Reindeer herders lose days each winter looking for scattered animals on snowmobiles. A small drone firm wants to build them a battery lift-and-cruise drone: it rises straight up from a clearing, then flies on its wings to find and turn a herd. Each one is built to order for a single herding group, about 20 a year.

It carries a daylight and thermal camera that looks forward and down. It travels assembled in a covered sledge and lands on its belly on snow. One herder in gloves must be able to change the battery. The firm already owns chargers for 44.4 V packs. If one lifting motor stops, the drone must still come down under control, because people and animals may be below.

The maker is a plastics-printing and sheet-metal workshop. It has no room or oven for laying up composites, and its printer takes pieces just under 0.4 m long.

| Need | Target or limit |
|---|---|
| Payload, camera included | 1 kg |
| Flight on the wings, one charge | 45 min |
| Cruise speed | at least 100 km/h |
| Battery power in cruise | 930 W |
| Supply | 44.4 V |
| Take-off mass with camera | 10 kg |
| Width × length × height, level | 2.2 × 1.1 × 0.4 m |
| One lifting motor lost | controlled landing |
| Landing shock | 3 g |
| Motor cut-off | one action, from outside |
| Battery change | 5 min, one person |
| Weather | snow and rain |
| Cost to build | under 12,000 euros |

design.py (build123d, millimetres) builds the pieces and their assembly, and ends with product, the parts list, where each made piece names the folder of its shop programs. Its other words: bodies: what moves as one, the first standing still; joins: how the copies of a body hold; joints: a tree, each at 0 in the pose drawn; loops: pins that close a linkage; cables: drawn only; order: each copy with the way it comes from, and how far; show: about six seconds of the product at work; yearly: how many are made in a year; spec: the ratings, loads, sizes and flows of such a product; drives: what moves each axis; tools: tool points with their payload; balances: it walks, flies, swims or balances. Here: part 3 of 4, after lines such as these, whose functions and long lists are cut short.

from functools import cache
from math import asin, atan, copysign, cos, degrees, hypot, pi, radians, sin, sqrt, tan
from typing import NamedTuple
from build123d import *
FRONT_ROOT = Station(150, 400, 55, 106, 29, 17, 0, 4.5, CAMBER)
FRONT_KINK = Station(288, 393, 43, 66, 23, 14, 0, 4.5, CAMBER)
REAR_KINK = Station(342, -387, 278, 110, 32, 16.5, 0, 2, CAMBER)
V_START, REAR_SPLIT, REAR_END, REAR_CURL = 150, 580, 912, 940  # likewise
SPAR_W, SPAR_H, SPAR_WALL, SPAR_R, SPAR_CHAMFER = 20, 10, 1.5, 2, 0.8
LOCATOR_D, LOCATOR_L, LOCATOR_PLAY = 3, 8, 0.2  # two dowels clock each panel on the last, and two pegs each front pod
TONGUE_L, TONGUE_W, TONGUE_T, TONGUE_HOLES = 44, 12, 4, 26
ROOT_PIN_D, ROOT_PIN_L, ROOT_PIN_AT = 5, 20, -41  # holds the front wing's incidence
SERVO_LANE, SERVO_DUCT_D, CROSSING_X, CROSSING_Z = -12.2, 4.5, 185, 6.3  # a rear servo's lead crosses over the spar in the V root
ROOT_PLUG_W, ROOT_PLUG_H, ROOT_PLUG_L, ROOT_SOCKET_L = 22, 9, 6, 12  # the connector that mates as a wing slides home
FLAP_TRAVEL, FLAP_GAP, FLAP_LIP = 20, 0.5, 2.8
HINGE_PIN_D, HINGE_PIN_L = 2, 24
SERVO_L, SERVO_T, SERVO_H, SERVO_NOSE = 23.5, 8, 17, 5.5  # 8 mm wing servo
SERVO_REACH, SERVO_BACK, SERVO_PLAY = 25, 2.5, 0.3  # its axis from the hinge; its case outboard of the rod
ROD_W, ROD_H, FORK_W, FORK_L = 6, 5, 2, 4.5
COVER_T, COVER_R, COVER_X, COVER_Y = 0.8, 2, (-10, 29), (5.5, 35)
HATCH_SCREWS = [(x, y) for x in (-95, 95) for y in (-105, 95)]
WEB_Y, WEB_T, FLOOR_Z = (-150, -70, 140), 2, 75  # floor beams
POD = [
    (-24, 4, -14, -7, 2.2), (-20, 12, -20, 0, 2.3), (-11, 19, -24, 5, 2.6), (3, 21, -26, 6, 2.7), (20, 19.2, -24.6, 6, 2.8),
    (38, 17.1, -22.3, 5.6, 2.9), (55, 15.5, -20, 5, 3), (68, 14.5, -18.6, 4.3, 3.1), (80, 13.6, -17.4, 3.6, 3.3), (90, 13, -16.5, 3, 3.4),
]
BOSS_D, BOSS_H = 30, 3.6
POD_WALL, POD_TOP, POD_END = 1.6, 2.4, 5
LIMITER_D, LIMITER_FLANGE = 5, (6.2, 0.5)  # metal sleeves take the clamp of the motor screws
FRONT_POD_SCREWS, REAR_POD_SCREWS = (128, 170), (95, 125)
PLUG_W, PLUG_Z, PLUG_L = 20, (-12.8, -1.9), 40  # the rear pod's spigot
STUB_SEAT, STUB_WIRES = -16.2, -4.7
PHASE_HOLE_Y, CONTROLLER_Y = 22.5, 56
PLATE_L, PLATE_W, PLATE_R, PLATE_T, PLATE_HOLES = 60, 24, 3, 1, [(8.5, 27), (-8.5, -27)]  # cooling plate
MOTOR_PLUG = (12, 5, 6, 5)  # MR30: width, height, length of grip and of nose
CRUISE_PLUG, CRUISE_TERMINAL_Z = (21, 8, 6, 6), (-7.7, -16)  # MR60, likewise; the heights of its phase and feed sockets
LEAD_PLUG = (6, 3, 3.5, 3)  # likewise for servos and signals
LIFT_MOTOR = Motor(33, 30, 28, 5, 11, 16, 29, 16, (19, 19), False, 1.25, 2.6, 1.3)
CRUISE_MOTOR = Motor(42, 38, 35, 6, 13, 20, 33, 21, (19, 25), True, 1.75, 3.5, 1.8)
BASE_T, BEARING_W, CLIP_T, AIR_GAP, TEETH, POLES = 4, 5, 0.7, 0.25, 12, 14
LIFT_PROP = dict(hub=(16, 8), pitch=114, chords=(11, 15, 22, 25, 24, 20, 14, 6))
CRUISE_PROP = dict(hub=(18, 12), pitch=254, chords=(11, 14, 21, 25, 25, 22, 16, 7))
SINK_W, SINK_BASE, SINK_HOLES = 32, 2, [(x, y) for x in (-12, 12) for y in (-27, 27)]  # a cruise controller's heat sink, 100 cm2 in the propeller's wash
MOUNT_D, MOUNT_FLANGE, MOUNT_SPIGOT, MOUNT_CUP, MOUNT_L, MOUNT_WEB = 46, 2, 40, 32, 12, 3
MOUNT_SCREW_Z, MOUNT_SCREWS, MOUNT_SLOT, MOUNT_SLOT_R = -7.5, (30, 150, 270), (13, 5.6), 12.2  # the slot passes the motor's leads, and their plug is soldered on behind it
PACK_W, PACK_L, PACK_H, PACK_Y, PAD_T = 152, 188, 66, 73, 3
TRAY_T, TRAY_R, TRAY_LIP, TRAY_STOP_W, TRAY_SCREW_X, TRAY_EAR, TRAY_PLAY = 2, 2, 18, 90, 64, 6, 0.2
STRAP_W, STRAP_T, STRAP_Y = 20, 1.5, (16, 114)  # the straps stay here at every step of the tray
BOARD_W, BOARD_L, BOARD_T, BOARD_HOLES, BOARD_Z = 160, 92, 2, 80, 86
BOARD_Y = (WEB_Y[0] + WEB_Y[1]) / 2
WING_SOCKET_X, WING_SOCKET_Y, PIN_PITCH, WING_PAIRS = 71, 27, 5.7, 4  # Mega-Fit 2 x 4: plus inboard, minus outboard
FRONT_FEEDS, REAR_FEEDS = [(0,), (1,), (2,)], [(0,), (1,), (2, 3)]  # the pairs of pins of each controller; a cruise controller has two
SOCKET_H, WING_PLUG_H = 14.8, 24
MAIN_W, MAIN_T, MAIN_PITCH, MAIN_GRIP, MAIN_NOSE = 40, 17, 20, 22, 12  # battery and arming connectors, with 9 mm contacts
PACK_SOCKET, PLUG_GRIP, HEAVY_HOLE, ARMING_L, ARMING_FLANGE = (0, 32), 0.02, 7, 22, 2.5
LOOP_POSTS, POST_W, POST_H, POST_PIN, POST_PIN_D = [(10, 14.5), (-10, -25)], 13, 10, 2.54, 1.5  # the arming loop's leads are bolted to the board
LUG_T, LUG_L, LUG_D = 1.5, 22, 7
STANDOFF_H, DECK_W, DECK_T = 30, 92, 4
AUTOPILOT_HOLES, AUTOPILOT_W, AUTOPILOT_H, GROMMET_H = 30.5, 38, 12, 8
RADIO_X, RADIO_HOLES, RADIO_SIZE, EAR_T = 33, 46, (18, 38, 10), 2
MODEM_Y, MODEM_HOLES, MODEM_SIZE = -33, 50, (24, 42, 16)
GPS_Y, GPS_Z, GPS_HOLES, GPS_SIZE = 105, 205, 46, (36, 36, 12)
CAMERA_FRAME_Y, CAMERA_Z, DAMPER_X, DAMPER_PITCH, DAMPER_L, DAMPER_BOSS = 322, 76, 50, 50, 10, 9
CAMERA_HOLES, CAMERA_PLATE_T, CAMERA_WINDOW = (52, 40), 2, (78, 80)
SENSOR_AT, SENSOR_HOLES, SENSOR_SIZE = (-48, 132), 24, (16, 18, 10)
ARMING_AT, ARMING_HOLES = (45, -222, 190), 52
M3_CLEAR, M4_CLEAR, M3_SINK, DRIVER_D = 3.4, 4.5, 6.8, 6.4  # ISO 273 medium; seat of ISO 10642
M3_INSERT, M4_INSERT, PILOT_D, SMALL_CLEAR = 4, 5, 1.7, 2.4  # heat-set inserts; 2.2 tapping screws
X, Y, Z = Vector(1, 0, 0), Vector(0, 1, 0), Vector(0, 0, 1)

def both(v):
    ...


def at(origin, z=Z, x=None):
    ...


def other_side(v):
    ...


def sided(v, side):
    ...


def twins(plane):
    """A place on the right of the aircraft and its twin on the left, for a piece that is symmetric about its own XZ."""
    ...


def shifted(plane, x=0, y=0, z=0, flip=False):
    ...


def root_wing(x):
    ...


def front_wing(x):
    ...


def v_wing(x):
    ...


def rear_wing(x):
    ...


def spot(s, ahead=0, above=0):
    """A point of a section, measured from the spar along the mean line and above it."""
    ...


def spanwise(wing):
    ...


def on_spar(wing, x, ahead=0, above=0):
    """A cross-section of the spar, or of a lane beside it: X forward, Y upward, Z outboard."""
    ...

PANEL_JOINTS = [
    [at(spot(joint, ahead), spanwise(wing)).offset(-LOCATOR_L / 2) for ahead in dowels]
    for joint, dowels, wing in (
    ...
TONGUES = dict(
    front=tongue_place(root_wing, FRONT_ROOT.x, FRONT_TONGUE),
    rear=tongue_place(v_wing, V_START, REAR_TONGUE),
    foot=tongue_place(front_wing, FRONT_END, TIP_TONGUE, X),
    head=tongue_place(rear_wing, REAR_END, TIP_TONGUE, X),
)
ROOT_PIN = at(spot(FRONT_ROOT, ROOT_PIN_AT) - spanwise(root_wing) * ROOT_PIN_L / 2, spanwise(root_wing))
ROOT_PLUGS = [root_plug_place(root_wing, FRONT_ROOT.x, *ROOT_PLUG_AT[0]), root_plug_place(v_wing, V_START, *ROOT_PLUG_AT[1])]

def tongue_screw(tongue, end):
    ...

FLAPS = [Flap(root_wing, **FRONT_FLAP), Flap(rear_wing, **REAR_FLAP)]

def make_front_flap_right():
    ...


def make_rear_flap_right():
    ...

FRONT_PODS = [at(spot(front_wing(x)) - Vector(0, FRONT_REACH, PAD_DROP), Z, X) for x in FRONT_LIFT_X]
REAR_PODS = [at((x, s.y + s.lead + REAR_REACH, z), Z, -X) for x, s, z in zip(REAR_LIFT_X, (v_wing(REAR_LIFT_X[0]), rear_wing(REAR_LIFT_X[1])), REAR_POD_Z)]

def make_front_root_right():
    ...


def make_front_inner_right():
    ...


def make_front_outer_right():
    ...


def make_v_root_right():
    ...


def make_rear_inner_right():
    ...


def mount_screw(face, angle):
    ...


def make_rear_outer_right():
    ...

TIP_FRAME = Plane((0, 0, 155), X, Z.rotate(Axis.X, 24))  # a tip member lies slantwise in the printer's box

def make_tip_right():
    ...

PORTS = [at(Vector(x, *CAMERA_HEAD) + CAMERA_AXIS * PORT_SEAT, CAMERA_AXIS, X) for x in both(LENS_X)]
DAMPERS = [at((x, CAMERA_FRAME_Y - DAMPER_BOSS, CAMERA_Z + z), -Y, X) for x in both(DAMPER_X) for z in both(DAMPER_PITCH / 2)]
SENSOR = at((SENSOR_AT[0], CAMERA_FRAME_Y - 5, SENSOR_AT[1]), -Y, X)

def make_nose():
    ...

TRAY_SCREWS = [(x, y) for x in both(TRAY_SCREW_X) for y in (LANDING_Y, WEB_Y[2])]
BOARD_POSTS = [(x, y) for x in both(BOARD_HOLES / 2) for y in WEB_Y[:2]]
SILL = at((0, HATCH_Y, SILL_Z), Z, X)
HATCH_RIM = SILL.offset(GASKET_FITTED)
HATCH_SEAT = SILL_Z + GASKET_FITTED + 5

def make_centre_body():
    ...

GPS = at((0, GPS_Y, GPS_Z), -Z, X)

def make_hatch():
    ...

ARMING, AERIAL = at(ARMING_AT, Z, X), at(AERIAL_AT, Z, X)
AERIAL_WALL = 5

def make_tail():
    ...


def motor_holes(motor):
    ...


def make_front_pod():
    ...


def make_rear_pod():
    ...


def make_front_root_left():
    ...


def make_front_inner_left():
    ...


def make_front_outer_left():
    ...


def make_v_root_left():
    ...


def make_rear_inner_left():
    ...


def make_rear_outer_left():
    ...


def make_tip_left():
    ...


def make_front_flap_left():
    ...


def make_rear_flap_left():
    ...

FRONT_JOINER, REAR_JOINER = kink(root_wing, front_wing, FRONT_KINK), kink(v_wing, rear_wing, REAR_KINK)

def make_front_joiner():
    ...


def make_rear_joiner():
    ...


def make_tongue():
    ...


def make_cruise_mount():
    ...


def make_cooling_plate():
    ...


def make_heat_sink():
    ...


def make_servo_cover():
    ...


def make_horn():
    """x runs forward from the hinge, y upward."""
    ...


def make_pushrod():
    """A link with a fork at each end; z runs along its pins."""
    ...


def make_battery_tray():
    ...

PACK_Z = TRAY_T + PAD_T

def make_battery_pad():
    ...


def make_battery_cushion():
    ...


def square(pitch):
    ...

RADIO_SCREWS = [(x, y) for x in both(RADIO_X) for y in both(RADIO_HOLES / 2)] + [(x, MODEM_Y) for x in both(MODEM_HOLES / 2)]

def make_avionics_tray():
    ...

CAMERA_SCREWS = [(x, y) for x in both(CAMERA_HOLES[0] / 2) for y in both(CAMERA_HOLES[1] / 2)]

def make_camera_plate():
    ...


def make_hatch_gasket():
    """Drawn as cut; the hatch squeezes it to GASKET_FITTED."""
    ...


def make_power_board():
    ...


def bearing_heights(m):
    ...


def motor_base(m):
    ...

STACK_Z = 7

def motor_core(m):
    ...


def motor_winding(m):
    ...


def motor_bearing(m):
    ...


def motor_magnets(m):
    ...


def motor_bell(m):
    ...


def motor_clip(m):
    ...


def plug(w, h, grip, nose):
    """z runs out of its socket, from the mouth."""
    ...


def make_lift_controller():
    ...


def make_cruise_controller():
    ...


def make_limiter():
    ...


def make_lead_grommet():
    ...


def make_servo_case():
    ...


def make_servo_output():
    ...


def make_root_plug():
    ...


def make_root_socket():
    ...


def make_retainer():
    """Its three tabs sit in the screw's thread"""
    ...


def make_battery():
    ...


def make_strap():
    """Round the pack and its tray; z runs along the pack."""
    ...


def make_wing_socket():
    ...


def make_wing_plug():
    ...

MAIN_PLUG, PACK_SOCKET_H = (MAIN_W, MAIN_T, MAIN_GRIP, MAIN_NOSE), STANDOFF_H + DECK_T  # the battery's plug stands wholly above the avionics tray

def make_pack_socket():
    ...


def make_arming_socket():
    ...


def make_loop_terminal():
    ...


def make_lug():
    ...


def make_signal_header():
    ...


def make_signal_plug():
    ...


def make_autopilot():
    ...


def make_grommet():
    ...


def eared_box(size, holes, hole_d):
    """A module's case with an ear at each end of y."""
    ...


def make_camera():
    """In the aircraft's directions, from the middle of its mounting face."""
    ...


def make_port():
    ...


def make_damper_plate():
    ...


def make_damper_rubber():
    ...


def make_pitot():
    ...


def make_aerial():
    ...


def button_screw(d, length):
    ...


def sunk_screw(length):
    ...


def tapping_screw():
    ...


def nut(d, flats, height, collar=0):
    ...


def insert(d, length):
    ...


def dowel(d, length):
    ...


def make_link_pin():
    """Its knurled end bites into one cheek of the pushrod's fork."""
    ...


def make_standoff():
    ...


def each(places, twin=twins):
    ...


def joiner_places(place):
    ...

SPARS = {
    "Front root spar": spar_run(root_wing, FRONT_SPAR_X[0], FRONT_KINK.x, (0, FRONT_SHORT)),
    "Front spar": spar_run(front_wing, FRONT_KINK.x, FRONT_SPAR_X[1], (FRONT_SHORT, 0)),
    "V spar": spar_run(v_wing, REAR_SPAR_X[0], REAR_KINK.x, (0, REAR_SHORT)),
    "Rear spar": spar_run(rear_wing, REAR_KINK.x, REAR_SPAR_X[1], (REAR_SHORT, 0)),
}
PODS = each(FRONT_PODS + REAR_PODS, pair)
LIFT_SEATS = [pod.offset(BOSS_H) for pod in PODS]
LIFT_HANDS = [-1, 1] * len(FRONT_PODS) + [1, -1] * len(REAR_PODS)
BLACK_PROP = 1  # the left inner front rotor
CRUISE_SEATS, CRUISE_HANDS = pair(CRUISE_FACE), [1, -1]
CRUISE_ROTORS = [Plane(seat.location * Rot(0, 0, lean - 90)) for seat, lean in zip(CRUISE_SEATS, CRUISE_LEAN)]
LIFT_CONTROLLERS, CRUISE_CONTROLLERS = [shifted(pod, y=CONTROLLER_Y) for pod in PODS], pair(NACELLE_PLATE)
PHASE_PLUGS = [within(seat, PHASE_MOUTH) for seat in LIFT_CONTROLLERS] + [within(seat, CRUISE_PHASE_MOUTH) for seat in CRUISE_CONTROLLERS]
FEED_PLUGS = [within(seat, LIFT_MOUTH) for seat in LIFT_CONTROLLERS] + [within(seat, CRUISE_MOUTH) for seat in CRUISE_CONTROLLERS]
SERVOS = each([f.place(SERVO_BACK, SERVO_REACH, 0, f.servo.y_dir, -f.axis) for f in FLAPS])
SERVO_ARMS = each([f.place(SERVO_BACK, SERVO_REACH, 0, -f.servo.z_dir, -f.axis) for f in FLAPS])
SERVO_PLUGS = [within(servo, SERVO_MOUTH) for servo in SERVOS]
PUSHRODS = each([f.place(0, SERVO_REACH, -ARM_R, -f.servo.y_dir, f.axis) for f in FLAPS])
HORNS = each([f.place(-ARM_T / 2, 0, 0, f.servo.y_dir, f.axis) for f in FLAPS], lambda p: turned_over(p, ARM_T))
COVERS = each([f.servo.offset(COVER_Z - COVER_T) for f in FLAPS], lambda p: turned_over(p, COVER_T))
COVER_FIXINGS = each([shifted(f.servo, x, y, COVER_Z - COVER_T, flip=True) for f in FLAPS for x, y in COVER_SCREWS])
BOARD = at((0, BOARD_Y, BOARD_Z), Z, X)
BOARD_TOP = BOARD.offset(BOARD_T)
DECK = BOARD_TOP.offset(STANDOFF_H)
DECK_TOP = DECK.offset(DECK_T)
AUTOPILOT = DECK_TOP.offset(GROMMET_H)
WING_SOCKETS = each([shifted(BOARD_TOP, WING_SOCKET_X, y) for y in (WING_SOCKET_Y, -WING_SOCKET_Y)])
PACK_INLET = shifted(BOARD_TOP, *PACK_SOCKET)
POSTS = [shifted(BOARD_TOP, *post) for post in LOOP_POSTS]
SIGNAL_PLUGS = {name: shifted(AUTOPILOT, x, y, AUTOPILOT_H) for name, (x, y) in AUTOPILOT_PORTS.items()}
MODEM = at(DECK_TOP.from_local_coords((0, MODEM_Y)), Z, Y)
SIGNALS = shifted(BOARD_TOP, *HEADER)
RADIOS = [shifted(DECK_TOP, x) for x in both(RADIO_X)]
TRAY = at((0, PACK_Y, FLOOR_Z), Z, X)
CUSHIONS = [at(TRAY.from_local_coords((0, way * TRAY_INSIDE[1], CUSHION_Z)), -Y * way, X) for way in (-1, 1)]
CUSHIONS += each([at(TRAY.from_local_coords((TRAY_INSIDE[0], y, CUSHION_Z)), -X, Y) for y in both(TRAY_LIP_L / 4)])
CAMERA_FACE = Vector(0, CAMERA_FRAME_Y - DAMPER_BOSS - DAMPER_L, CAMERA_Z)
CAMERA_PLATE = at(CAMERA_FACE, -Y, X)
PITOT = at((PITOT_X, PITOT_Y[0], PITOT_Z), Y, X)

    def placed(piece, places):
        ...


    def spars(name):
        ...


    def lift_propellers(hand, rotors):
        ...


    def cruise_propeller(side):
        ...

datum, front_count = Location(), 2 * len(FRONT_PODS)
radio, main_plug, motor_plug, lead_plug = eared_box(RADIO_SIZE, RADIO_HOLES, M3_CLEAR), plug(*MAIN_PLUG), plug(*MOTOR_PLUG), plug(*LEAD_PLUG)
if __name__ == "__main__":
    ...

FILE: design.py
    assembly = Compound(children=[
        datum * make_centre_body(),  # Centre body-1
        datum * make_nose(),  # Nose-1
        datum * make_tail(),  # Tail-1
        datum * make_hatch(),  # Hatch-1
        SILL.location * make_hatch_gasket(),  # Hatch gasket-1
        *placed(insert(4, 8), [at((x, y, HATCH_RIM.origin.Z)) for x, y in HATCH_SCREWS]),  # Hatch insert
        *placed(button_screw(4, 12), [at((x, y, HATCH_SEAT)) for x, y in HATCH_SCREWS]),  # Hatch screw
        *placed(make_retainer(), [at((x, y, HATCH_RIM.origin.Z + 0.4)) for x, y in HATCH_SCREWS]),  # Screw retainer
        datum * make_front_root_right(),  # Front root right-1
        datum * make_front_root_left(),  # Front root left-1
        datum * make_front_inner_right(),  # Front inner panel right-1
        datum * make_front_inner_left(),  # Front inner panel left-1
        datum * make_front_outer_right(),  # Front outer panel right-1
        datum * make_front_outer_left(),  # Front outer panel left-1
        datum * make_v_root_right(),  # V root right-1
        datum * make_v_root_left(),  # V root left-1
        datum * make_rear_inner_right(),  # Rear inner panel right-1
        datum * make_rear_inner_left(),  # Rear inner panel left-1
        datum * make_rear_outer_right(),  # Rear outer panel right-1
        datum * make_rear_outer_left(),  # Rear outer panel left-1
        TIP_FRAME.location * make_tip_right(),  # Tip member right-1
        TIP_FRAME.location * make_tip_left(),  # Tip member left-1
        *spars("Front root spar"),  # Front root spar
        *spars("Front spar"),  # Front spar
        *spars("V spar"),  # V spar
        *spars("Rear spar"),  # Rear spar
        *placed(make_front_joiner(), joiner_places(FRONT_JOINER[0])),  # Front joiner
        *placed(make_rear_joiner(), joiner_places(REAR_JOINER[0])),  # Rear joiner
        *placed(make_tongue(), each([tongue.offset(-TONGUE_T / 2) for tongue in TONGUES.values()])),  # Tongue
        *placed(sunk_screw(8), each([tongue_screw(tongue, end) for tongue in TONGUES.values() for end in (-1, 1)])),  # Tongue screw
        *placed(dowel(ROOT_PIN_D, ROOT_PIN_L), twins(ROOT_PIN)),  # Root pin
        *placed(dowel(LOCATOR_D, LOCATOR_L), each([place for joint in PANEL_JOINTS for place in joint])),  # Panel dowel
        *placed(make_root_plug(), each(ROOT_PLUGS)),  # Root plug
        *placed(make_root_socket(), each(ROOT_PLUGS)),  # Root socket
        datum * make_front_flap_right(),  # Front flap right-1
        datum * make_front_flap_left(),  # Front flap left-1
        datum * make_rear_flap_right(),  # Rear flap right-1
        datum * make_rear_flap_left(),  # Rear flap left-1
        *placed(dowel(HINGE_PIN_D, HINGE_PIN_L), each([pin for flap in FLAPS for pin in flap.pins])),  # Hinge pin
        *placed(make_servo_case(), SERVOS),  # Servo case
        *placed(make_servo_output(), SERVO_ARMS),  # Servo output
        *placed(lead_plug, SERVO_PLUGS),  # Servo plug
        *placed(make_pushrod(), PUSHRODS),  # Pushrod
        *placed(make_link_pin(), [shifted(link, x, 0, -ROD_W / 2) for link in PUSHRODS for x in (0, SERVO_REACH)]),  # Link pin
        *placed(make_horn(), HORNS),  # Flap horn
        *placed(make_servo_cover(), COVERS),  # Servo cover
        *placed(tapping_screw(), COVER_FIXINGS),  # Cover screw
        *placed(make_front_pod(), PODS[:front_count]),  # Front pod
        *placed(make_rear_pod(), PODS[front_count:]),  # Rear pod
        *placed(insert(3, 6), [shifted(pod, y=y, flip=True) for pod in PODS[:front_count] for y in FRONT_POD_SCREWS]),  # Wing insert
        *placed(button_screw(3, 8), [shifted(pod, 0, y, -POD_TOP, flip=True) for pod in PODS[:front_count] for y in FRONT_POD_SCREWS]),  # Front pod screw
        *placed(insert(3, 4), [shifted(pod, 0, y, PLUG_Z[0], flip=True) for pod in PODS[front_count:] for y in REAR_POD_SCREWS]),  # Pod insert
        *placed(sunk_screw(8), [shifted(pod, 0, y, STUB_SEAT, flip=True) for pod in PODS[front_count:] for y in REAR_POD_SCREWS]),  # Rear pod screw
        *placed(motor_base(LIFT_MOTOR), LIFT_SEATS),  # Lift motor base
        *placed(motor_core(LIFT_MOTOR), LIFT_SEATS),  # Lift motor stator
        *placed(motor_winding(LIFT_MOTOR), LIFT_SEATS),  # Lift motor winding
        *placed(motor_bearing(LIFT_MOTOR), [seat.offset(z) for seat in LIFT_SEATS for z in bearing_heights(LIFT_MOTOR)]),  # Lift motor bearing
        *placed(motor_bell(LIFT_MOTOR), LIFT_SEATS),  # Lift motor bell
        *placed(motor_magnets(LIFT_MOTOR), LIFT_SEATS),  # Lift motor magnets
        *placed(motor_clip(LIFT_MOTOR), LIFT_SEATS),  # Lift motor clip
        *placed(make_limiter(), [shifted(pod, x, y) for pod in PODS for x, y in motor_holes(LIFT_MOTOR)]),  # Motor sleeve
        *placed(button_screw(3, 10), [shifted(pod, x, y, -POD_TOP - LIMITER_FLANGE[1], flip=True) for pod in PODS for x, y in motor_holes(LIFT_MOTOR)]),  # Lift motor screw
        *lift_propellers(-1, [k for k, hand in enumerate(LIFT_HANDS) if hand < 0]),  # Lift propeller CW
        *lift_propellers(1, [k for k, hand in enumerate(LIFT_HANDS) if hand > 0 and k != BLACK_PROP]),  # Lift propeller CCW
        *lift_propellers(1, [BLACK_PROP]),  # Black lift propeller
        *placed(nut(5, 8, 4.7, 1.5), [seat.offset(LIFT_MOTOR.seat + LIFT_PROP["hub"][1]) for seat in LIFT_SEATS]),  # Lift propeller nut
        *placed(make_cruise_mount(), CRUISE_SEATS),  # Cruise mount
        *placed(sunk_screw(6), [mount_screw(seat, angle) for seat in CRUISE_SEATS for angle in MOUNT_SCREWS]),  # Mount screw
        *placed(make_lead_grommet(), [shifted(seat, y=MOUNT_SLOT_R) for seat in CRUISE_SEATS]),  # Lead grommet
        *placed(motor_base(CRUISE_MOTOR), CRUISE_SEATS),  # Cruise motor base
        *placed(motor_core(CRUISE_MOTOR), CRUISE_SEATS),  # Cruise motor stator
        *placed(motor_winding(CRUISE_MOTOR), CRUISE_SEATS),  # Cruise motor winding
        *placed(motor_bearing(CRUISE_MOTOR), [seat.offset(z) for seat in CRUISE_SEATS for z in bearing_heights(CRUISE_MOTOR)]),  # Cruise motor bearing
        *placed(motor_bell(CRUISE_MOTOR), CRUISE_ROTORS),  # Cruise motor bell
        *placed(motor_magnets(CRUISE_MOTOR), CRUISE_ROTORS),  # Cruise motor magnets
        *placed(motor_clip(CRUISE_MOTOR), CRUISE_ROTORS),  # Cruise motor clip
        *placed(button_screw(3, 6), [shifted(seat, x, y, -MOUNT_WEB, flip=True) for seat in CRUISE_SEATS for x, y in motor_holes(CRUISE_MOTOR)]),  # Cruise motor screw
        cruise_propeller(0),  # Cruise propeller right-1
        cruise_propeller(1),  # Cruise propeller left-1
        *placed(nut(6, 10, 5.2, 1.8), [rotor.offset(CRUISE_MOTOR.seat + CRUISE_PROP["hub"][1]) for rotor in CRUISE_ROTORS]),  # Cruise propeller nut
        *placed(make_lift_controller(), LIFT_CONTROLLERS),  # Motor controller
        *placed(make_cooling_plate(), LIFT_CONTROLLERS),  # Cooling plate
        *placed(tapping_screw(), [shifted(seat, x, y, PLATE_T) for seat in LIFT_CONTROLLERS for x, y in PLATE_HOLES]),  # Plate screw
        *placed(make_cruise_controller(), CRUISE_CONTROLLERS),  # Cruise controller
        *placed(make_heat_sink(), CRUISE_CONTROLLERS),  # Heat sink
        *placed(tapping_screw(), [shifted(seat, x, y, SINK_BASE) for seat in CRUISE_CONTROLLERS for x, y in SINK_HOLES]),  # Heat sink screw
        *placed(motor_plug, PHASE_PLUGS[:len(PODS)]),  # Phase plug
        *placed(motor_plug, FEED_PLUGS[:len(PODS)]),  # Feed plug
        *placed(plug(*CRUISE_PLUG), PHASE_PLUGS[len(PODS):]),  # Cruise phase plug
        *placed(plug(*CRUISE_PLUG), FEED_PLUGS[len(PODS):]),  # Cruise feed plug
        TRAY.location * make_battery_tray(),  # Battery tray-1
        *placed(insert(3, 6), [at((x, y, FLOOR_Z)) for x, y in TRAY_SCREWS] + [at((x, y, BOARD_Z)) for x, y in BOARD_POSTS]),  # Floor insert
        *placed(button_screw(3, 6), [at((x, y, FLOOR_Z + TRAY_T)) for x, y in TRAY_SCREWS]),  # Tray screw
        TRAY.offset(TRAY_T).location * make_battery_pad(),  # Battery pad-1
        *placed(make_battery_cushion(), CUSHIONS),  # Battery cushion
        TRAY.offset(PACK_Z).location * make_battery(),  # Battery-1
        *placed(make_strap(), [at((0, y, FLOOR_Z), -Y, X) for y in STRAP_Y]),  # Battery strap
        BOARD.location * make_power_board(),  # Power board-1
        *placed(make_wing_socket(), WING_SOCKETS),  # Wing socket
        *placed(make_wing_plug(), WING_SOCKETS),  # Wing plug
        PACK_INLET.location * make_pack_socket(),  # Battery socket-1
        PACK_INLET.offset(PACK_SOCKET_H).location * main_plug,  # Battery plug-1
        SIGNALS.location * make_signal_header(),  # Signal header-1
        SIGNALS.location * make_signal_plug(),  # Signal plug-1
        *placed(make_standoff(), [shifted(BOARD_TOP, x, y) for x, y in square(BOARD_HOLES)]),  # Standoff
        DECK.location * make_avionics_tray(),  # Avionics tray-1
        *placed(button_screw(3, 8), [shifted(DECK_TOP, x, y) for x, y in square(BOARD_HOLES)]),  # Avionics tray screw
        *placed(make_grommet(), [shifted(DECK_TOP, x, y) for x, y in square(AUTOPILOT_HOLES)]),  # Flight controller damper
        AUTOPILOT.location * make_autopilot(),  # Flight controller-1
        *placed(button_screw(3, 5), [shifted(AUTOPILOT, x, y, 1.6) for x, y in square(AUTOPILOT_HOLES)]),  # Flight controller screw
        *placed(lead_plug, SIGNAL_PLUGS.values()),  # Lead plug
        MODEM.location * eared_box(MODEM_SIZE, MODEM_HOLES, M3_CLEAR),  # Video modem-1
        RADIOS[0].location * radio,  # Telemetry radio-1
        RADIOS[1].location * radio,  # Control receiver-1
        *placed(button_screw(3, 6), [shifted(DECK_TOP, x, y, EAR_T) for x, y in RADIO_SCREWS]),  # Radio screw
        GPS.location * Rot(0, 0, 90) * eared_box(GPS_SIZE, GPS_HOLES, SMALL_CLEAR),  # Satellite receiver-1
        *placed(tapping_screw(), [shifted(GPS, x, 0, EAR_T) for x in both(GPS_HOLES / 2)]),  # Receiver screw
        ARMING.location * make_arming_socket(),  # Arming socket-1
        ARMING.offset(ARMING_FLANGE).location * main_plug,  # Arming plug-1
        *placed(insert(3, 6), [shifted(ARMING, x) for x in both(ARMING_HOLES / 2)]),  # Socket insert
        *placed(button_screw(3, 8), [shifted(ARMING, x, 0, ARMING_FLANGE) for x in both(ARMING_HOLES / 2)]),  # Socket screw
        *placed(make_loop_terminal(), POSTS),  # Loop terminal
        *placed(make_lug(), [post.offset(POST_H) for post in POSTS]),  # Loop lug
        *placed(button_screw(5, 8), [post.offset(POST_H + LUG_T) for post in POSTS]),  # Terminal screw
        AERIAL.location * make_aerial(),  # Aerial-1
        shifted(AERIAL, z=-AERIAL_WALL, flip=True).location * nut(6.35, 8, 2.5),  # Aerial nut-1
        PITOT.location * make_pitot(),  # Pitot tube-1
        SENSOR.location * Rot(0, 0, 90) * eared_box(SENSOR_SIZE, SENSOR_HOLES, SMALL_CLEAR),  # Airspeed sensor-1
        *placed(tapping_screw(), [shifted(SENSOR, x, 0, EAR_T) for x in both(SENSOR_HOLES / 2)]),  # Sensor screw
        Location(CAMERA_FACE) * make_camera(),  # Camera-1
        CAMERA_PLATE.location * make_camera_plate(),  # Camera plate-1
        *placed(button_screw(3, 8), [shifted(CAMERA_PLATE, x, y, CAMERA_PLATE_T) for x, y in CAMERA_SCREWS]),  # Camera screw
        *placed(insert(4, 8), DAMPERS),  # Damper insert
        *placed(make_damper_plate(), [end for seat in DAMPERS for end in (seat, shifted(seat, z=DAMPER_L, flip=True))]),  # Damper stud
        *placed(make_damper_rubber(), DAMPERS),  # Damper rubber
        *placed(nut(4, 7, 3.2, 1.8), [seat.offset(DAMPER_L + CAMERA_PLATE_T) for seat in DAMPERS]),  # Damper nut
        PORTS[0].location * make_port(),  # Daylight window-1
        PORTS[1].location * make_port(),  # Thermal window-1
    ])


# ---------------------------------------------------------------- wiring

WIRE_D, CRUISE_WIRE_D, SIGNAL_D, WIRE_PITCH = 1.9, 2.5, 1.1, 2.2  # 1.3, 2.5 and 0.25 mm2 PTFE
LEAD_D, LOOM_D, SERVO_WIRE_D, MAIN_D = 2.4, 3.2, 0.9, 6.5  # leads of four and of six or more cores; 0.14 mm2 PTFE; 10 mm2 silicone
CONTACT_PITCH, CRUISE_PITCH = 3.5, 6  # MR30, MR60
FRONT_LANES, REAR_LANES = (-11.35, -13.45, -15), (11.6, 14.2, 16.1)  # plus, minus and signal, behind the front spar and ahead of the rear one
FRONT_LAYERS, REAR_LAYERS, FRONT_SERVO_LANE = (-2.7, -0.5, 1.7), (1.6, -3.2, -0.8), (-12.6, 3.15)  # each controller's wires, above the spar
RED, BLACK, WHITE, BLUE = "#c0281e plastic", "black plastic", "white plastic", "#2850a0 plastic"


def cable(d, finish, corners, side=0):
    """A cable from corner to corner, each bent to 3.3 diameters; side 1 mirrors it."""
    corners = [sided(p, side) for p in corners]
    ways = [(b - a).normalized() for a, b in zip(corners, corners[1:])]
    through = [(corners[0], ways[0])]
    for corner, before, after in zip(corners[1:], ways, ways[1:]):
        reach = max(3.3 * d * tan(radians(before.get_angle(after)) / 2), d)
        through += [(corner - before * reach, before), (corner + after * reach, after)]
    through.append((corners[-1], ways[-1]))
    return {"d": d, "finish": finish, "through": [["airframe", [round(v, 2) for v in p], [round(v, 3) for v in way]] for p, way in through]}


def beside(spine, start):
    """The corners of a wire that begins at start and keeps its place in the bundle along the spine."""
    corners = [start]
    for a, b, c in zip(spine, spine[1:], [*spine[2:], None]):
        way = (b - a).normalized()
        mitre = way + (c - b).normalized() if c else way
        corners.append(corners[-1] + way * ((b - corners[-1]).dot(mitre) / way.dot(mitre)))
    return corners


def round_kink(row, ahead, above=0):
    """The corner of a lane at a wing's kink."""
    inner, outer, station = ((root_wing, front_wing, FRONT_KINK), (v_wing, rear_wing, REAR_KINK))[row]
    spine = [spot(inner(station.x - 50)), spot(station), spot(outer(station.x + 50))]
    return beside(spine, on_spar(inner, station.x - 50, ahead, above).origin)[1]


def on_lane(wing, x, ahead, above):
    """Where a lane passes x."""
    start = on_spar(wing, x, ahead, above)
    return start.origin + start.z_dir * ((x - start.origin.X) / start.z_dir.X)


def from_root_plug(row, ahead, above):
    """A wire leaves the potted back of a root plug and runs into its lane."""
    face, entry = ROOT_PLUGS[row], on_spar((root_wing, v_wing)[row], (FRONT_ROOT.x, V_START)[row], ahead, above).origin
    x, y, _ = face.to_local_coords(entry)
    return [face.from_local_coords((x + 2.4, 0.6 * y, ROOT_PLUG_L)), face.from_local_coords((x, y, ROOT_PLUG_L + 9))]


def into(mouth, contact, straight, pitch=CONTACT_PITCH):
    """The last corner and the end of a wire in a controller's plug."""
    return [mouth.from_local_coords((contact * pitch, 0, MOTOR_PLUG[2] + z)) for z in (straight, 0)]


def wing_wires():
    """(diameter, colour, corners) of each wire from the right root plugs: plus, minus and signal to three controllers and a servo."""
    for core, (colour, d) in enumerate(((RED, WIRE_D), (BLACK, WIRE_D), (WHITE, SIGNAL_D))):
        for k, pod in enumerate(FRONT_PODS):
            place = FRONT_LANES[core], FRONT_LAYERS[k]
            drop = on_lane(front_wing, pod.origin.X + 5.2 - core * WIRE_PITCH, *place)
            dip = [Vector(drop.X, drop.Y, pod.origin.Z - 9.5), pod.from_local_coords((9.4 - core * WIRE_PITCH, FRONT_POD_SCREWS[0] - 1, -9.5))]
            yield d, colour, [*from_root_plug(0, *place), round_kink(0, *place), drop, *dip, *into(FEED_PLUGS[2 * k], 1 - core, 12)]
        for k, (pod, wing) in enumerate(zip(REAR_PODS, (v_wing, rear_wing))):
            place = REAR_LANES[core], REAR_LAYERS[k]
            turn = on_lane(wing, pod.origin.X + (1 - core) * WIRE_PITCH, *place)
            mouth = pod.from_local_coords(((core - 1) * WIRE_PITCH, POD[-1][0] + PLUG_L - 2, STUB_WIRES))
            yield d, colour, [*from_root_plug(1, *place), *[round_kink(1, *place)] * k, turn, mouth, *into(FEED_PLUGS[6 + 2 * k], core - 1, 8)]
        place = REAR_LANES[core], REAR_LAYERS[2]
        end = into(FEED_PLUGS[-2], 1 - core, 0, CRUISE_PITCH)[1]
        turn, drop = (on_lane(rear_wing, x, *place) for x in (end.X - 4, end.X))
        yield d if colour == WHITE else CRUISE_WIRE_D, colour, [*from_root_plug(1, *place), round_kink(1, *place), turn, Vector(drop.X, drop.Y, end.Z), end]
    crossing = [on_spar(v_wing, CROSSING_X, ahead, CROSSING_Z - 0.3).origin for ahead in both(-SPAR_W / 2 - 1)]
    rear_lane = REAR_LANES[1] - 1, REAR_LAYERS[0] + 1.1
    ways = (
        from_root_plug(0, *FRONT_SERVO_LANE),
        [*from_root_plug(1, *rear_lane), on_spar(v_wing, CROSSING_X - 8, *rear_lane).origin, *crossing, on_spar(v_wing, CROSSING_X + 8, SERVO_LANE).origin, round_kink(1, SERVO_LANE)],
    )
    for flap, root, way, place, mouth in zip(FLAPS, ROOT_PLUGS, ways, (FRONT_SERVO_LANE, (SERVO_LANE, 0)), SERVO_PLUGS[::2]):
        turn = mouth.offset(COVER_X[1] - SERVO_H + 8).origin
        spine = [*way, on_lane(flap.wing, turn.X, *place), turn, mouth.offset(LEAD_PLUG[2]).origin]
        for core, colour in enumerate((BLACK, RED, WHITE)):
            yield SERVO_WIRE_D, colour, beside(spine, spine[0] + root.x_dir * (core - 1) * SERVO_WIRE_D)


SPINES = [
    [*(ROOT_PLUGS[0].offset(z).origin for z in (-ROOT_SOCKET_L, -68)), Vector(82, 300, 72), Vector(100, 170, 120), Vector(100, -20, 140)],
    [*(ROOT_PLUGS[1].offset(z).origin for z in (-ROOT_SOCKET_L, -30)), Vector(62, -282, 128), Vector(62, -235, 130), Vector(76, -180, 140)],
]


def to_port(corners, name, z):
    """On at height z, and down onto a plug of the flight controller."""
    end = SIGNAL_PLUGS[name].offset(LEAD_PLUG[2]).origin
    return [*corners, Vector(end.X, end.Y, z), end]


def body_looms(side):
    """One wire to each contact of a wing plug, and the signal lead, from one side's root sockets."""
    for row, (spine, feeds) in enumerate(zip(SPINES, (FRONT_FEEDS, REAR_FEEDS))):
        back = ROOT_PLUGS[row].offset(-ROOT_SOCKET_L)
        for k, (pole, colour) in ((k, pole) for feed in feeds for k in feed for pole in ((-0.5, RED), (0.5, BLACK))):
            top = WING_SOCKETS[2 * row + side].from_local_coords((pole * PIN_PITCH, (k - (WING_PAIRS - 1) / 2) * PIN_PITCH, WING_PLUG_H))
            way = beside(spine, back.from_local_coords(((k - 2.5) * 2.6, pole * 2.6)))
            yield cable(WIRE_D, colour, [*way, sided(top, side) + Z * (25 + 6 * pole), sided(top, side)], side)
        way = [sided(p, side) for p in (*beside(spine, back.from_local_coords((5.5, 0))), Vector(70, BOARD_Y + (8, -8)[row], 158))]
        yield cable(LOOM_D, "grey plastic", to_port(way, f"{('front', 'rear')[row]} {('right', 'left')[side]}", 158))


def phase_leads():
    """A lift motor's leads lie in a loop under it, so that the controller lifts out of its window."""
    start = LIFT_MOTOR.base / 2 + 1, BOSS_H + BASE_T / 2
    loop = [start, (PHASE_HOLE_Y, start[1]), (PHASE_HOLE_Y, -7.3), (3, -7.3), (3, -20), (20, -20)]
    for core in (-1, 0, 1):
        for pod, mouth in zip(PODS, PHASE_PLUGS):
            yield cable(WIRE_D, BLACK, [*(pod.from_local_coords((core * (WIRE_PITCH + 0.2 * k), y, z)) for k, (y, z) in enumerate(loop)), *into(mouth, core, 7)])
        for seat, mouth in zip(CRUISE_SEATS, PHASE_PLUGS[len(PODS):]):
            slot = [seat.from_local_coords((core * CONTACT_PITCH, MOUNT_SLOT_R, z)) for z in (STACK_Z - 2, -2 * MOUNT_WEB)]
            yield cable(CRUISE_WIRE_D, BLACK, [*slot, *into(mouth, core, 4, CRUISE_PITCH)])


def rise(start, z):
    return [start, Vector(start.X, start.Y, z)]


def body_cables():
    def past_battery(lift, z):
        """Through the left-hand cable eyes and round the battery's plug, so that the battery lifts out freely."""
        return [*(other_side(corner + Vector(11, 0, lift)) for corner in SPINES[0][-2:]), Vector(-76, -104, z)]

    def modem(x, y=0):
        return DECK_TOP.from_local_coords((x, MODEM_Y + y, MODEM_SIZE[2]))

    for pole, colour, post in zip((1, -1), (RED, BLACK), POSTS):
        contact = pole * MAIN_PITCH / 2
        yield cable(MAIN_D, colour, [*rise(Vector(contact, 0, FLOOR_Z + PACK_Z + PACK_H), 168), *rise(PACK_INLET.from_local_coords((contact, 0, PACK_SOCKET_H + MAIN_GRIP)), 168)[::-1]])
        start = post.from_local_coords((0, -LUG_L, POST_H + LUG_D / 2))
        yield cable(MAIN_D, RED, [start, Vector(start.X, -169, start.Z), *rise(ARMING.from_local_coords((contact, 0, -ARMING_L)), 152)[::-1]])
    header = SIGNALS.offset(15).origin
    yield cable(LOOM_D, RED, to_port(rise(header, 163), "supply", 163))
    yield cable(LEAD_D, RED, [*rise(header - Y * 5, 150), *rise(modem(14), 150)[::-1]])
    yield cable(LEAD_D, BLUE, to_port(rise(modem(0, -4), 155), "video", 155))
    for radio, name in zip(RADIOS, ("telemetry", "control")):
        yield cable(LEAD_D, BLUE, to_port(rise(radio.from_local_coords((0, -13, RADIO_SIZE[2])), 154), name, 154))
    yield cable(LEAD_D, BLACK, [*rise(RADIOS[0].from_local_coords((0, -5, RADIO_SIZE[2])), 168), *rise(AERIAL.offset(-AERIAL_WALL - 6).origin, 168)[::-1]])
    # The satellite receiver's lead lets the hatch lie beside the body, and unplugs at the flight controller
    yield cable(LEAD_D, BLUE, to_port([*rise(GPS.offset(GPS_SIZE[2]).origin, 180), Vector(-64, 135, 180), Vector(-92, 60, 176), Vector(-92, -104, 174)], "satellite", 174))
    yield cable(3.5, BLACK, [CAMERA_FACE, CAMERA_FACE - Y * 40, *past_battery(-2, 164), *rise(modem(-14), 164)[::-1]])
    back = SENSOR.offset(SENSOR_SIZE[2])
    yield cable(LEAD_D, BLUE, to_port([back.origin + X * 4, back.origin + X * 4 - Y * 60, *past_battery(3, 168)], "airspeed", 168))
    for level in both(Z * 1.7):  # total and static pressure
        hose = [PITOT.origin, PITOT.origin - Y * 24, back.origin - X * 4 - Y * 41, back.origin - X * 4]
        yield cable(3.2, "clear silicone", [corner + level for corner in hose])
    heater = PITOT.origin - X * 2.2  # its two cores leave the tube beside the hoses
    yield cable(2 * SERVO_WIRE_D, RED, to_port([heater, heater - Y * 40, Vector(-108, 150, 127), Vector(-108, -20, 143.5), Vector(-72, -98, 162)], "pitot heat", 162))


# ---------------------------------------------------------------- product


def copies(name, unit=0, each=1):
    """The names of one unit's copies of a piece."""
    return [f"{name}-{unit * each + k + 1}" for k in range(each)]


def one(name, unit=0):
    return f"{name}-{unit + 1}"


def put(names, way=None, travel=20):
    names = [names] if isinstance(names, str) else names
    return {"put": names, "from": [round(v, 5) for v in way], "travel": travel} if way else {"put": names}


def thread(male, d, pitch, start, end):
    return {"male": male, "d": d, "pitch": pitch, "from": list(start), "to": list(end)}


SIDES = ("right", "left")
AIRFRAME_PAINT, POD_PAINT = "#24282c paint", "#b4b7b6 paint"
STATOR_PARTS, ROTOR_PARTS = ("base", "stator", "winding"), ("bell", "magnets", "clip")


def made(name, material, finish):
    return {name: {"folder": name.lower().replace(" ", "_"), "material": material, "finish": finish}}

def bought(name, finish, grams, material="plastic", **more):
    return {"bought": name, "finish": finish, "grams": grams, "material": material, **more}


def motor_pieces(kind, m, name, grams):
    looks = [("black anodised", "aluminium 7075"), ("steel", "silicon steel"), ("copper", "copper"), ("steel", "bearing steel"), ("#303236 anodised", "steel and aluminium"), ("nickel", "neodymium"), ("steel", "spring steel")]
    pieces = {f"{kind} motor {part}": bought(name, finish, g, material) for part, (finish, material), g in zip((*STATOR_PARTS, "bearing", *ROTOR_PARTS), looks, grams)}
    pieces[f"{kind} motor base"]["threads"] = [thread(False, 3, 0.5, (x, y, 0), (x, y, BASE_T)) for x, y in motor_holes(m)]
    pieces[f"{kind} motor bell"]["threads"] = [thread(True, m.shaft, {5: 0.8, 6: 1}[m.shaft], (0, 0, m.seat + 6), (0, 0, m.seat + m.stud))]
    return pieces


HANDED = ("Front root", "Front inner panel", "Front outer panel", "V root", "Rear inner panel", "Rear outer panel", "Tip member", "Front flap", "Rear flap")
SERVO_NAME, DAMPER_NAME = "wing servo 8 mm, 8.4 V, metal gears, 0.52 N m", "rubber buffer mount 10 x 10 M4, two studs 10 mm"
MOTOR_PLUG_NAME, CRUISE_PLUG_NAME = "MR30 cable connector, 3 poles, 15 A continuous", "MR60 cable connector, 3 poles, 30 A continuous"
STAINLESS = {"material": "stainless steel 304", "finish": "stainless steel"}
# Machine screws but the hatch's go in with thread locker: the motors' on metal at 0.8 N m, those on PA12 at 0.15 N m; nuts have nylon inserts
FASTENERS = {
    "ISO7380 M3x5": ["Flight controller screw"],
    "ISO7380 M3x6": ["Cruise motor screw", "Tray screw", "Radio screw"],
    "ISO7380 M3x8": ["Front pod screw", "Camera screw", "Avionics tray screw", "Socket screw"],
    "ISO7380 M3x10": ["Lift motor screw"],
    "ISO7380 M4x12": ["Hatch screw"],
    "ISO7380 M5x8": ["Terminal screw"],
    "ISO10642 M3x6": ["Mount screw"],
    "ISO10642 M3x8": ["Tongue screw", "Rear pod screw"],
    "TAPPING 2.2x6.5": ["Cover screw", "Plate screw", "Heat sink screw", "Receiver screw", "Sensor screw"],
    "INSERT M3x4": ["Pod insert"],
    "INSERT M3x6": ["Wing insert", "Floor insert", "Socket insert"],
    "INSERT M4x8": ["Hatch insert", "Damper insert"],
    "ISO10511 M4": ["Damper nut"],
    "ISO7040 M5": ["Lift propeller nut"],
    "ISO7040 M6": ["Cruise propeller nut"],
    f"ISO2338 {HINGE_PIN_D}x{HINGE_PIN_L}": ["Hinge pin"],
    f"ISO2338 {LOCATOR_D}x{LOCATOR_L}": ["Panel dowel"],
    f"ISO2338 {ROOT_PIN_D}x{ROOT_PIN_L}": ["Root pin"],
}
pieces = {
    **{k: v for name in ("Centre body", "Nose", "Tail", "Hatch", *(f"{n} {s}" for n in HANDED for s in SIDES)) for k, v in made(name, "PA12", AIRFRAME_PAINT).items()},
    **made("Front pod", "PA12", POD_PAINT),
    **made("Rear pod", "PA12", POD_PAINT),
    **made("Hatch gasket", "foam", "black foam"),
    **made("Front joiner", "titanium grade 2", "titanium"),
    **made("Rear joiner", "titanium grade 2", "titanium"),
    **made("Tongue", "aluminium 7075-T6", "black anodised"),
    **made("Pushrod", "PA12", "dark grey plastic"),
    **made("Flap horn", "aluminium 6061-T6", "black anodised"),
    **made("Servo cover", "aluminium 5052-H32", "black anodised"),
    **made("Cooling plate", "aluminium 5052-H32", "black anodised"),
    **made("Heat sink", "aluminium 6061-T6", "black anodised"),
    **made("Cruise mount", "aluminium 6061-T6", "black anodised"),
    **made("Battery tray", "aluminium 5052-H32", "aluminium"),
    **made("Battery pad", "foam", "black foam"),
    **made("Battery cushion", "foam", "black foam"),
    **made("Avionics tray", "aluminium 6061-T6", "aluminium"),
    **made("Camera plate", "aluminium 6061-T6", "aluminium"),
    **made("Power board", "FR4", "green"),
    **{name: {"bought": standard} | ({} if "INSERT" in standard else STAINLESS) for standard, names in FASTENERS.items() for name in names},
    **{name: bought(f"roll-wrapped high-modulus carbon tube {SPAR_W} x {SPAR_H} x {SPAR_WALL}, 0/45 plies, {size} long", "black", round(0.125 * size), "carbon fibre") for name, (_, size) in SPARS.items()},
    **motor_pieces("Lift", LIFT_MOTOR, "brushless outrunner motor 2816, 380 KV, 44 V 550 W, shaft 5", (8, 29, 21, 1.8, 24, 12, 0.2)),
    **motor_pieces("Cruise", CRUISE_MOTOR, "brushless outrunner motor 3520, 400 KV, 44 V 1400 W, shaft 6, leads to the rear", (13, 61, 44, 2.7, 42, 27, 0.2)),
    "Motor sleeve": bought("flanged compression limiter M3, 5 x 6", "aluminium", 0.2, "aluminium"),
    "Lift propeller CW": bought("propeller 9 x 4.5 CW", "#c49440 plastic", 10, "PA6-GF30"),
    "Lift propeller CCW": bought("propeller 9 x 4.5 CCW", "#c49440 plastic", 10, "PA6-GF30"),
    "Black lift propeller": bought("propeller 9 x 4.5 CCW, black", "black plastic", 10, "PA6-GF30"),
    "Cruise propeller right": bought("propeller 9 x 10 CCW", "black plastic", 14, "carbon fibre"),
    "Cruise propeller left": bought("propeller 9 x 10 CW", "black plastic", 14, "carbon fibre"),
    "Motor controller": bought("brushless motor controller 80 V 20 A, 200 uF low ESR, MR30 sockets, coated", "#1c3a6a plastic", 18, "FR4"),
    "Cruise controller": bought("brushless motor controller 80 V 40 A, 400 uF low ESR, MR60 sockets, coated", "#1c3a6a plastic", 28, "FR4"),
    "Phase plug": bought(MOTOR_PLUG_NAME, "#e8b818 plastic", 1.2),
    "Feed plug": bought(MOTOR_PLUG_NAME + ", other gender", "#e8b818 plastic", 1.2),
    "Cruise phase plug": bought(CRUISE_PLUG_NAME, "#e8b818 plastic", 3.5),
    "Cruise feed plug": bought(CRUISE_PLUG_NAME + ", other gender", "#e8b818 plastic", 3.5),
    "Root plug": bought("wing connector, pins, 6 x 35 A and 6 x 3 A", "black plastic", 4),
    "Root socket": bought("wing connector, sockets, 6 x 35 A and 6 x 3 A", "black plastic", 5),
    "Link pin": bought(f"hinge pin {HINGE_PIN_D} x {ROD_W}, knurled at one end", "stainless steel", 0.15, "stainless steel 304"),
    "Servo plug": bought("servo cable connector, 3 poles", "black plastic", 0.2),
    "Lead plug": bought("signal cable connector, keyed", "white plastic", 0.2),
    "Screw retainer": bought("retaining washer M4, 6.5 x 0.8", "white plastic", 0.02, "nylon"),
    "Lead grommet": bought("slit oval rubber bush 13 x 5.6 with collar", "black", 0.1, "rubber"),
    "Servo case": bought(SERVO_NAME, "#8c1c28 anodised", 8, "aluminium"),
    "Servo output": bought(SERVO_NAME, "#d03028 plastic", 1),
    "Battery": bought("semi-solid lithium-ion battery 12S 44.4 V 22 Ah 10 C, with handle, protection board, fuse and thermistor", "#3c5c8c plastic", 3900, "lithium-ion"),
    "Battery strap": bought("hook-and-loop strap 20 x 600", "black fabric", 12, "webbing", flexible=True),
    "Wing socket": bought("Mega-Fit header 2 x 4, 14 A a pin on 16 AWG", "black plastic", 6),
    "Wing plug": bought("Mega-Fit receptacle 2 x 4, 14 A a pin on 16 AWG", "black plastic", 7),
    "Battery socket": bought("anti-spark board connector, 9 mm contacts, 160 A continuous", "black plastic", 36),
    "Battery plug": bought("anti-spark cable connector, 9 mm contacts, 160 A continuous", "#e8b818 plastic", 30),
    "Arming socket": bought("anti-spark panel connector, 9 mm contacts, 160 A continuous", "black plastic", 32),
    "Arming plug": bought("anti-spark loop key, 9 mm contacts, 160 A continuous", "#c0281e plastic", 32),
    "Loop terminal": bought("screw terminal for boards M5, 180 A", "tin", 12, "brass", threads=[thread(False, 5, 0.8, (0, 0, POST_H), (0, 0, 2))]),
    "Loop lug": bought("tube cable lug 10 mm2, M5", "tin", 4, "copper"),
    "Signal header": bought("box header 2 x 5, 2.54", "black plastic", 1.5),
    "Signal plug": bought("cable connector 2 x 5, 2.54", "grey plastic", 1.5),
    "Standoff": bought("male-female hexagon standoff M3 x 30 + 6, 5.5 across flats, brass", "brass", 6.68, "brass", threads=[thread(True, 3, 0.5, (0, 0, -0.75), (0, 0, -6)), thread(False, 3, 0.5, (0, 0, STANDOFF_H), (0, 0, STANDOFF_H - 6))]),
    "Flight controller": bought("flight controller 5 V 2 W, 16 outputs with a servo rail, inertial sensors and barometer", "#1c4c8c plastic", 30, "FR4"),
    "Flight controller damper": bought("anti-vibration standoff M3 x 8, male-female", "black", 1, "steel and rubber", threads=[thread(True, 3, 0.5, (0, 0, 0), (0, 0, -4)), thread(False, 3, 0.5, (0, 0, GROMMET_H), (0, 0, GROMMET_H - 4))]),
    "Video modem": bought("LTE modem with video encoder and built-in aerials, 5 V 4 W", "dark grey paint", 35, "aluminium"),
    "Telemetry radio": bought("telemetry radio 868 MHz, 5 V 2 W", "grey plastic", 15),
    "Control receiver": bought("control receiver 2.4 GHz, 5 V 0.5 W, built-in aerial", "black plastic", 10),
    "Satellite receiver": bought("GNSS receiver with compass, 5 V 0.5 W", "white plastic", 25),
    "Aerial": bought("whip aerial 868 MHz on an SMA bulkhead jack", "black plastic", 8, threads=[thread(True, 6.35, 0.7, (0, 0, 0), (0, 0, -AERIAL_WALL - 6))]),
    "Aerial nut": bought("SMA nut 1/4-36", "brass", 0.5, "brass", threads=[thread(False, 6.35, 0.7, (0, 0, 0), (0, 0, 2.5))]),
    "Pitot tube": bought("heated pitot-static tube 9 x 165, self-regulating, 8 V 10 W", "black anodised", 18, "aluminium"),
    "Airspeed sensor": bought("differential pressure sensor 5 V 0.1 W", "grey plastic", 5),
    "Camera": bought("daylight and thermal camera 5 V 4 W", "dark grey paint", 300, "aluminium", threads=[thread(False, 3, 0.5, (x, 0, z), (x, 8, z)) for x, z in CAMERA_SCREWS]),
    "Damper stud": bought(DAMPER_NAME, "zinc steel", 1.5, "zinc steel", threads=[thread(True, 4, 0.7, (0, 0, 0), (0, 0, -10))]),
    "Damper rubber": bought(DAMPER_NAME, "black", 0.7, "rubber, 55 shore a", flexible=True),
    "Daylight window": bought("glass window 28 x 2", "clear", 3, "glass"),
    "Thermal window": bought("germanium window 28 x 2", "dark grey", 6, "germanium"),
}
pieces["Tongue"]["threads"] = [thread(False, 3, 0.5, (x, 0, 0), (x, 0, TONGUE_T)) for x in both(TONGUE_HOLES / 2)]

bodies, joints, loops, drives, joins, order = {"airframe": ["Centre body-1"]}, [], [], [], [], []


def hinge(name, on, place, parts, travel=None):
    bodies[name] = parts
    joints.append({"name": name, "type": "hinge", "on": on, "moves": name, "at": list(place.origin), "axis": list(place.z_dir), **({"range": list(both(travel))} if travel else {})})


def motor(kind, k):
    return [one(f"{kind} motor {part}", k) for part in STATOR_PARTS + ROTOR_PARTS] + copies(f"{kind} motor bearing", k, 2)


def lift_propeller(k):
    kind = [j for j, hand in enumerate(LIFT_HANDS) if hand == LIFT_HANDS[k] and j != BLACK_PROP]
    return "Black lift propeller-1" if k == BLACK_PROP else one("Lift propeller CCW" if LIFT_HANDS[k] > 0 else "Lift propeller CW", kind.index(k))


def controller_steps(k, unit, cooler, screws):
    """A controller is bonded to what cools it, plugged to its motor and to the wing's lead, and laid in its window."""
    names = [one(name, k) for name in ("Phase plug", "Feed plug")] if k < len(PODS) else [one(name, k - len(PODS)) for name in ("Cruise phase plug", "Cruise feed plug")]
    outward, plugs = (LIFT_CONTROLLERS + CRUISE_CONTROLLERS)[k].z_dir, dict(zip(names, (PHASE_PLUGS[k], FEED_PLUGS[k])))
    joins.extend([[unit, cooler, "glue"], *([name, unit, "press"] for name in plugs)])
    steps = [put(cooler), put(unit, -outward), *(put(name, mouth.z_dir, 8) for name, mouth in plugs.items())]
    return [{"group": f"controller {k + 1}", "steps": steps}, put(f"@controller {k + 1}", outward, 25), put(screws, outward)]


def flap_steps(f, side, panel):
    """Hangs a flap in its panel for good, and drops in the servo with rod and horn. To change a servo, press out a link pin and unplug it."""
    flap, k, name = FLAPS[f], 2 * f + side, f"{('front', 'rear')[f]} {SIDES[side]}"
    piece, pins = f"{('Front', 'Rear')[f]} flap {SIDES[side]}-1", [one("Hinge pin", 4 * f + 2 * end + side) for end in (0, 1)]
    links = copies("Link pin", k, 2)
    outboard, down, forward = (sided(v, side) for v in (flap.axis, -flap.servo.z_dir, flap.servo.y_dir))
    hinge(f"{name} servo", "airframe", SERVOS[k], [one("Servo output", k)], FLAP_TRAVEL)
    hinge(f"{name} pushrod", f"{name} servo", PUSHRODS[k], [one("Pushrod", k), *links])
    hinge(f"{name} flap", "airframe", at(sided(flap.hinge.origin, side), outboard), [piece, one("Flap horn", k)])
    loops.append({"between": [f"{name} pushrod", f"{name} flap"], "at": list(PUSHRODS[k].from_local_coords((SERVO_REACH, 0, 0))), "axis": list(outboard)})
    drives.append({"joint": f"{name} servo", "by": [one("Servo case", k), one("Servo output", k)], "rated": 0.17, "peak": 0.5, "speed": 500, "brake": False})
    joins.extend([*([pin, panel, "press"] for pin in pins), *([pin, one("Pushrod", k), "press"] for pin in links), [one("Servo plug", k), one("Servo case", k), "press"]])
    joins.append([one("Flap horn", k), piece, "glue"])  # with servo and flap held at neutral
    joins.append([one("Servo case", k), panel, "glue"])  # a peelable bead takes up the pocket's play
    return [
        put(piece, sided(-flap.hinge.y_dir, side), 40), put(pins[0], -outboard, 40), put(pins[1], outboard, 40),
        {"group": f"{name} linkage", "steps": [
            put([one("Servo case", k), one("Servo output", k)]), put(one("Pushrod", k), down), put(one("Flap horn", k), -forward), put(links, -outboard), put(one("Servo plug", k), outboard),
        ]},
        put(f"@{name} linkage", down, 25),
        {"put": [one("Servo cover", k)], "path": [list(down * 1.6), list(forward * 30), list(down * 20)]},
        put([one("Cover screw", 4 * f + 2 * j + side) for j in (0, 1)], down),
    ]


def tongue_names(name, side):
    """A tongue, its inner and its outer screw, and the way from which the screws come."""
    t = list(TONGUES).index(name)
    return one("Tongue", 2 * t + side), one("Tongue screw", 4 * t + side), one("Tongue screw", 4 * t + 2 + side), sided(-TONGUES[name].z_dir, side)


def half_wing_steps(f, side):
    """Builds a half wing outward from its root and slides it into the body, where its plug mates; it is screwed there and not bonded."""
    row, wings = ("Front", "Rear")[f], ((root_wing, front_wing), (v_wing, rear_wing))[f]
    root, inner, outer = (f"{name} {SIDES[side]}-1" for name in HANDED[3 * f:3 * f + 3])
    root_spar, spar, bent = one(list(SPARS)[2 * f], side), one(list(SPARS)[2 * f + 1], side), one(f"{row} joiner", side)
    first, second = (sided(spanwise(wing), side) for wing in wings)
    tongue, body_screw, wing_screw, down = tongue_names(row.lower(), side)
    joins.extend([a, b, "glue"] for a, b in ((root_spar, root), (bent, root_spar), (bent, spar), (spar, inner), (spar, outer), (root, inner), (inner, outer)))
    dowels = [copies("Panel dowel", 2 * f + joint, 4)[side::2] for joint in (0, 1)]
    joins.extend([name, host, "glue"] for names, host in zip(dowels, (root, inner)) for name in names)
    flapped = (root, inner)[f]
    panel = {name: name for name in (root, inner)} | {flapped: f"@{row} {SIDES[side]} flap panel"}
    steps = [{"group": panel[flapped][1:], "steps": [put(flapped), *flap_steps(f, side, flapped)]}]
    steps += [put(panel[root]), put(root_spar, -first, 300), put(bent, first, 70), put(spar, second, 70)]
    steps += [put(dowels[0], second), put(panel[inner], second, 620), put(dowels[1], second), put(outer, second, 360)]
    joins.append([one("Root plug", 2 * f + side), root, "glue"])
    steps += [put(one("Root plug", 2 * f + side), -first), put(tongue, -first, 30), put(wing_screw, down)]
    if row == "Front":
        inserts = [name for pod in range(side, 6, 2) for name in copies("Wing insert", pod, 2)]
        joins.extend([[one("Root pin", side), root, "glue"], *([name, inner if j < 2 else outer, "press"] for j, name in enumerate(inserts))])
        steps += [put(one("Root pin", side), -first), put(inserts, -Z)]
    return [{"group": f"{row} {SIDES[side]} wing", "steps": steps}, put(f"@{row} {SIDES[side]} wing", first, 180), put(body_screw, down)]


def tip_steps(side):
    tip, outboard = f"Tip member {SIDES[side]}-1", sided(X, side)
    ends = [tongue_names(name, side) for name in ("foot", "head")]
    return [put([end[0] for end in ends], outboard, 30), put([end[1] for end in ends], -Z), put(tip, outboard, 40), put([end[2] for end in ends], -Z)]


def lift_steps(k):
    """Fits the motor to a pod, the pod to its wing, and then the controller."""
    rear = k - 2 * len(FRONT_PODS)
    name = f"{'rear' if rear >= 0 else 'front'} {SIDES[k % 2]} lift {(rear if rear >= 0 else k) // 2 + 1}"
    pod = one("Rear pod", rear) if rear >= 0 else one("Front pod", k)
    hinge(name, "airframe", LIFT_SEATS[k], [one(f"Lift motor {part}", k) for part in ROTOR_PARTS] + [lift_propeller(k), one("Lift propeller nut", k)])
    drives.append({"joint": name, "by": [one("Lift motor base", k), one("Lift motor bell", k)], "rated": 0.21, "peak": 0.3, "speed": 13200 * 6, "brake": False})
    joins.extend([sleeve, pod, "glue"] for sleeve in copies("Motor sleeve", k, 4))
    steps = [put(pod), put(copies("Motor sleeve", k, 4), -Z, 35), put(motor("Lift", k), Z), put(copies("Lift motor screw", k, 4), -Z, 45)]
    if rear >= 0:
        joins.extend([insert_name, pod, "press"] for insert_name in copies("Pod insert", rear, 2))
        steps.append(put(copies("Pod insert", rear, 2), -Z))
    fitting = [put(f"@{name} pod", Y, 50), put(copies("Rear pod screw", rear, 2), -Z)] if rear >= 0 else [put(f"@{name} pod", -Z, 70), put(copies("Front pod screw", k, 2), -Z, 35)]
    return [{"group": f"{name} pod", "steps": steps}, *fitting, *controller_steps(k, one("Motor controller", k), one("Cooling plate", k), copies("Plate screw", k, 2))]


def cruise_steps(side):
    name, seat = f"{SIDES[side]} cruise", CRUISE_SEATS[side]
    hinge(name, "airframe", seat, [one(f"Cruise motor {part}", side) for part in ROTOR_PARTS] + [f"Cruise propeller {SIDES[side]}-1", one("Cruise propeller nut", side)])
    joins.append([one("Lead grommet", side), one("Cruise mount", side), "glue"])
    drives.append({"joint": name, "by": [one("Cruise motor base", side), one("Cruise motor bell", side)], "rated": 0.45, "peak": 0.65, "speed": 15000 * 6, "brake": False})
    return [
        {"group": f"{name} unit", "steps": [put(one("Cruise mount", side)), put(one("Lead grommet", side), -Y), put(motor("Cruise", side), Y), put(copies("Cruise motor screw", side, 4), -Y)]},
        put(f"@{name} unit", Y),
        *(put(screw_name, mount_screw(seat, angle).z_dir) for screw_name, angle in zip(copies("Mount screw", side, 3), MOUNT_SCREWS)),
        *controller_steps(len(PODS) + side, one("Cruise controller", side), one("Heat sink", side), copies("Heat sink screw", side, 4)),
    ]


def four(name):
    return copies(name, 0, 4)


def two(name):
    return copies(name, 0, 2)


def root_sockets(row):
    """They go in before nose and tail are bonded on, and their looms are laid through the open ends."""
    joins.extend([name, ("Nose-1", "Tail-1")[row], "glue"] for name in copies("Root socket", row, 2))
    return [put(name, face.z_dir) for name, face in zip(copies("Root socket", row, 2), twins(ROOT_PLUGS[row]))]
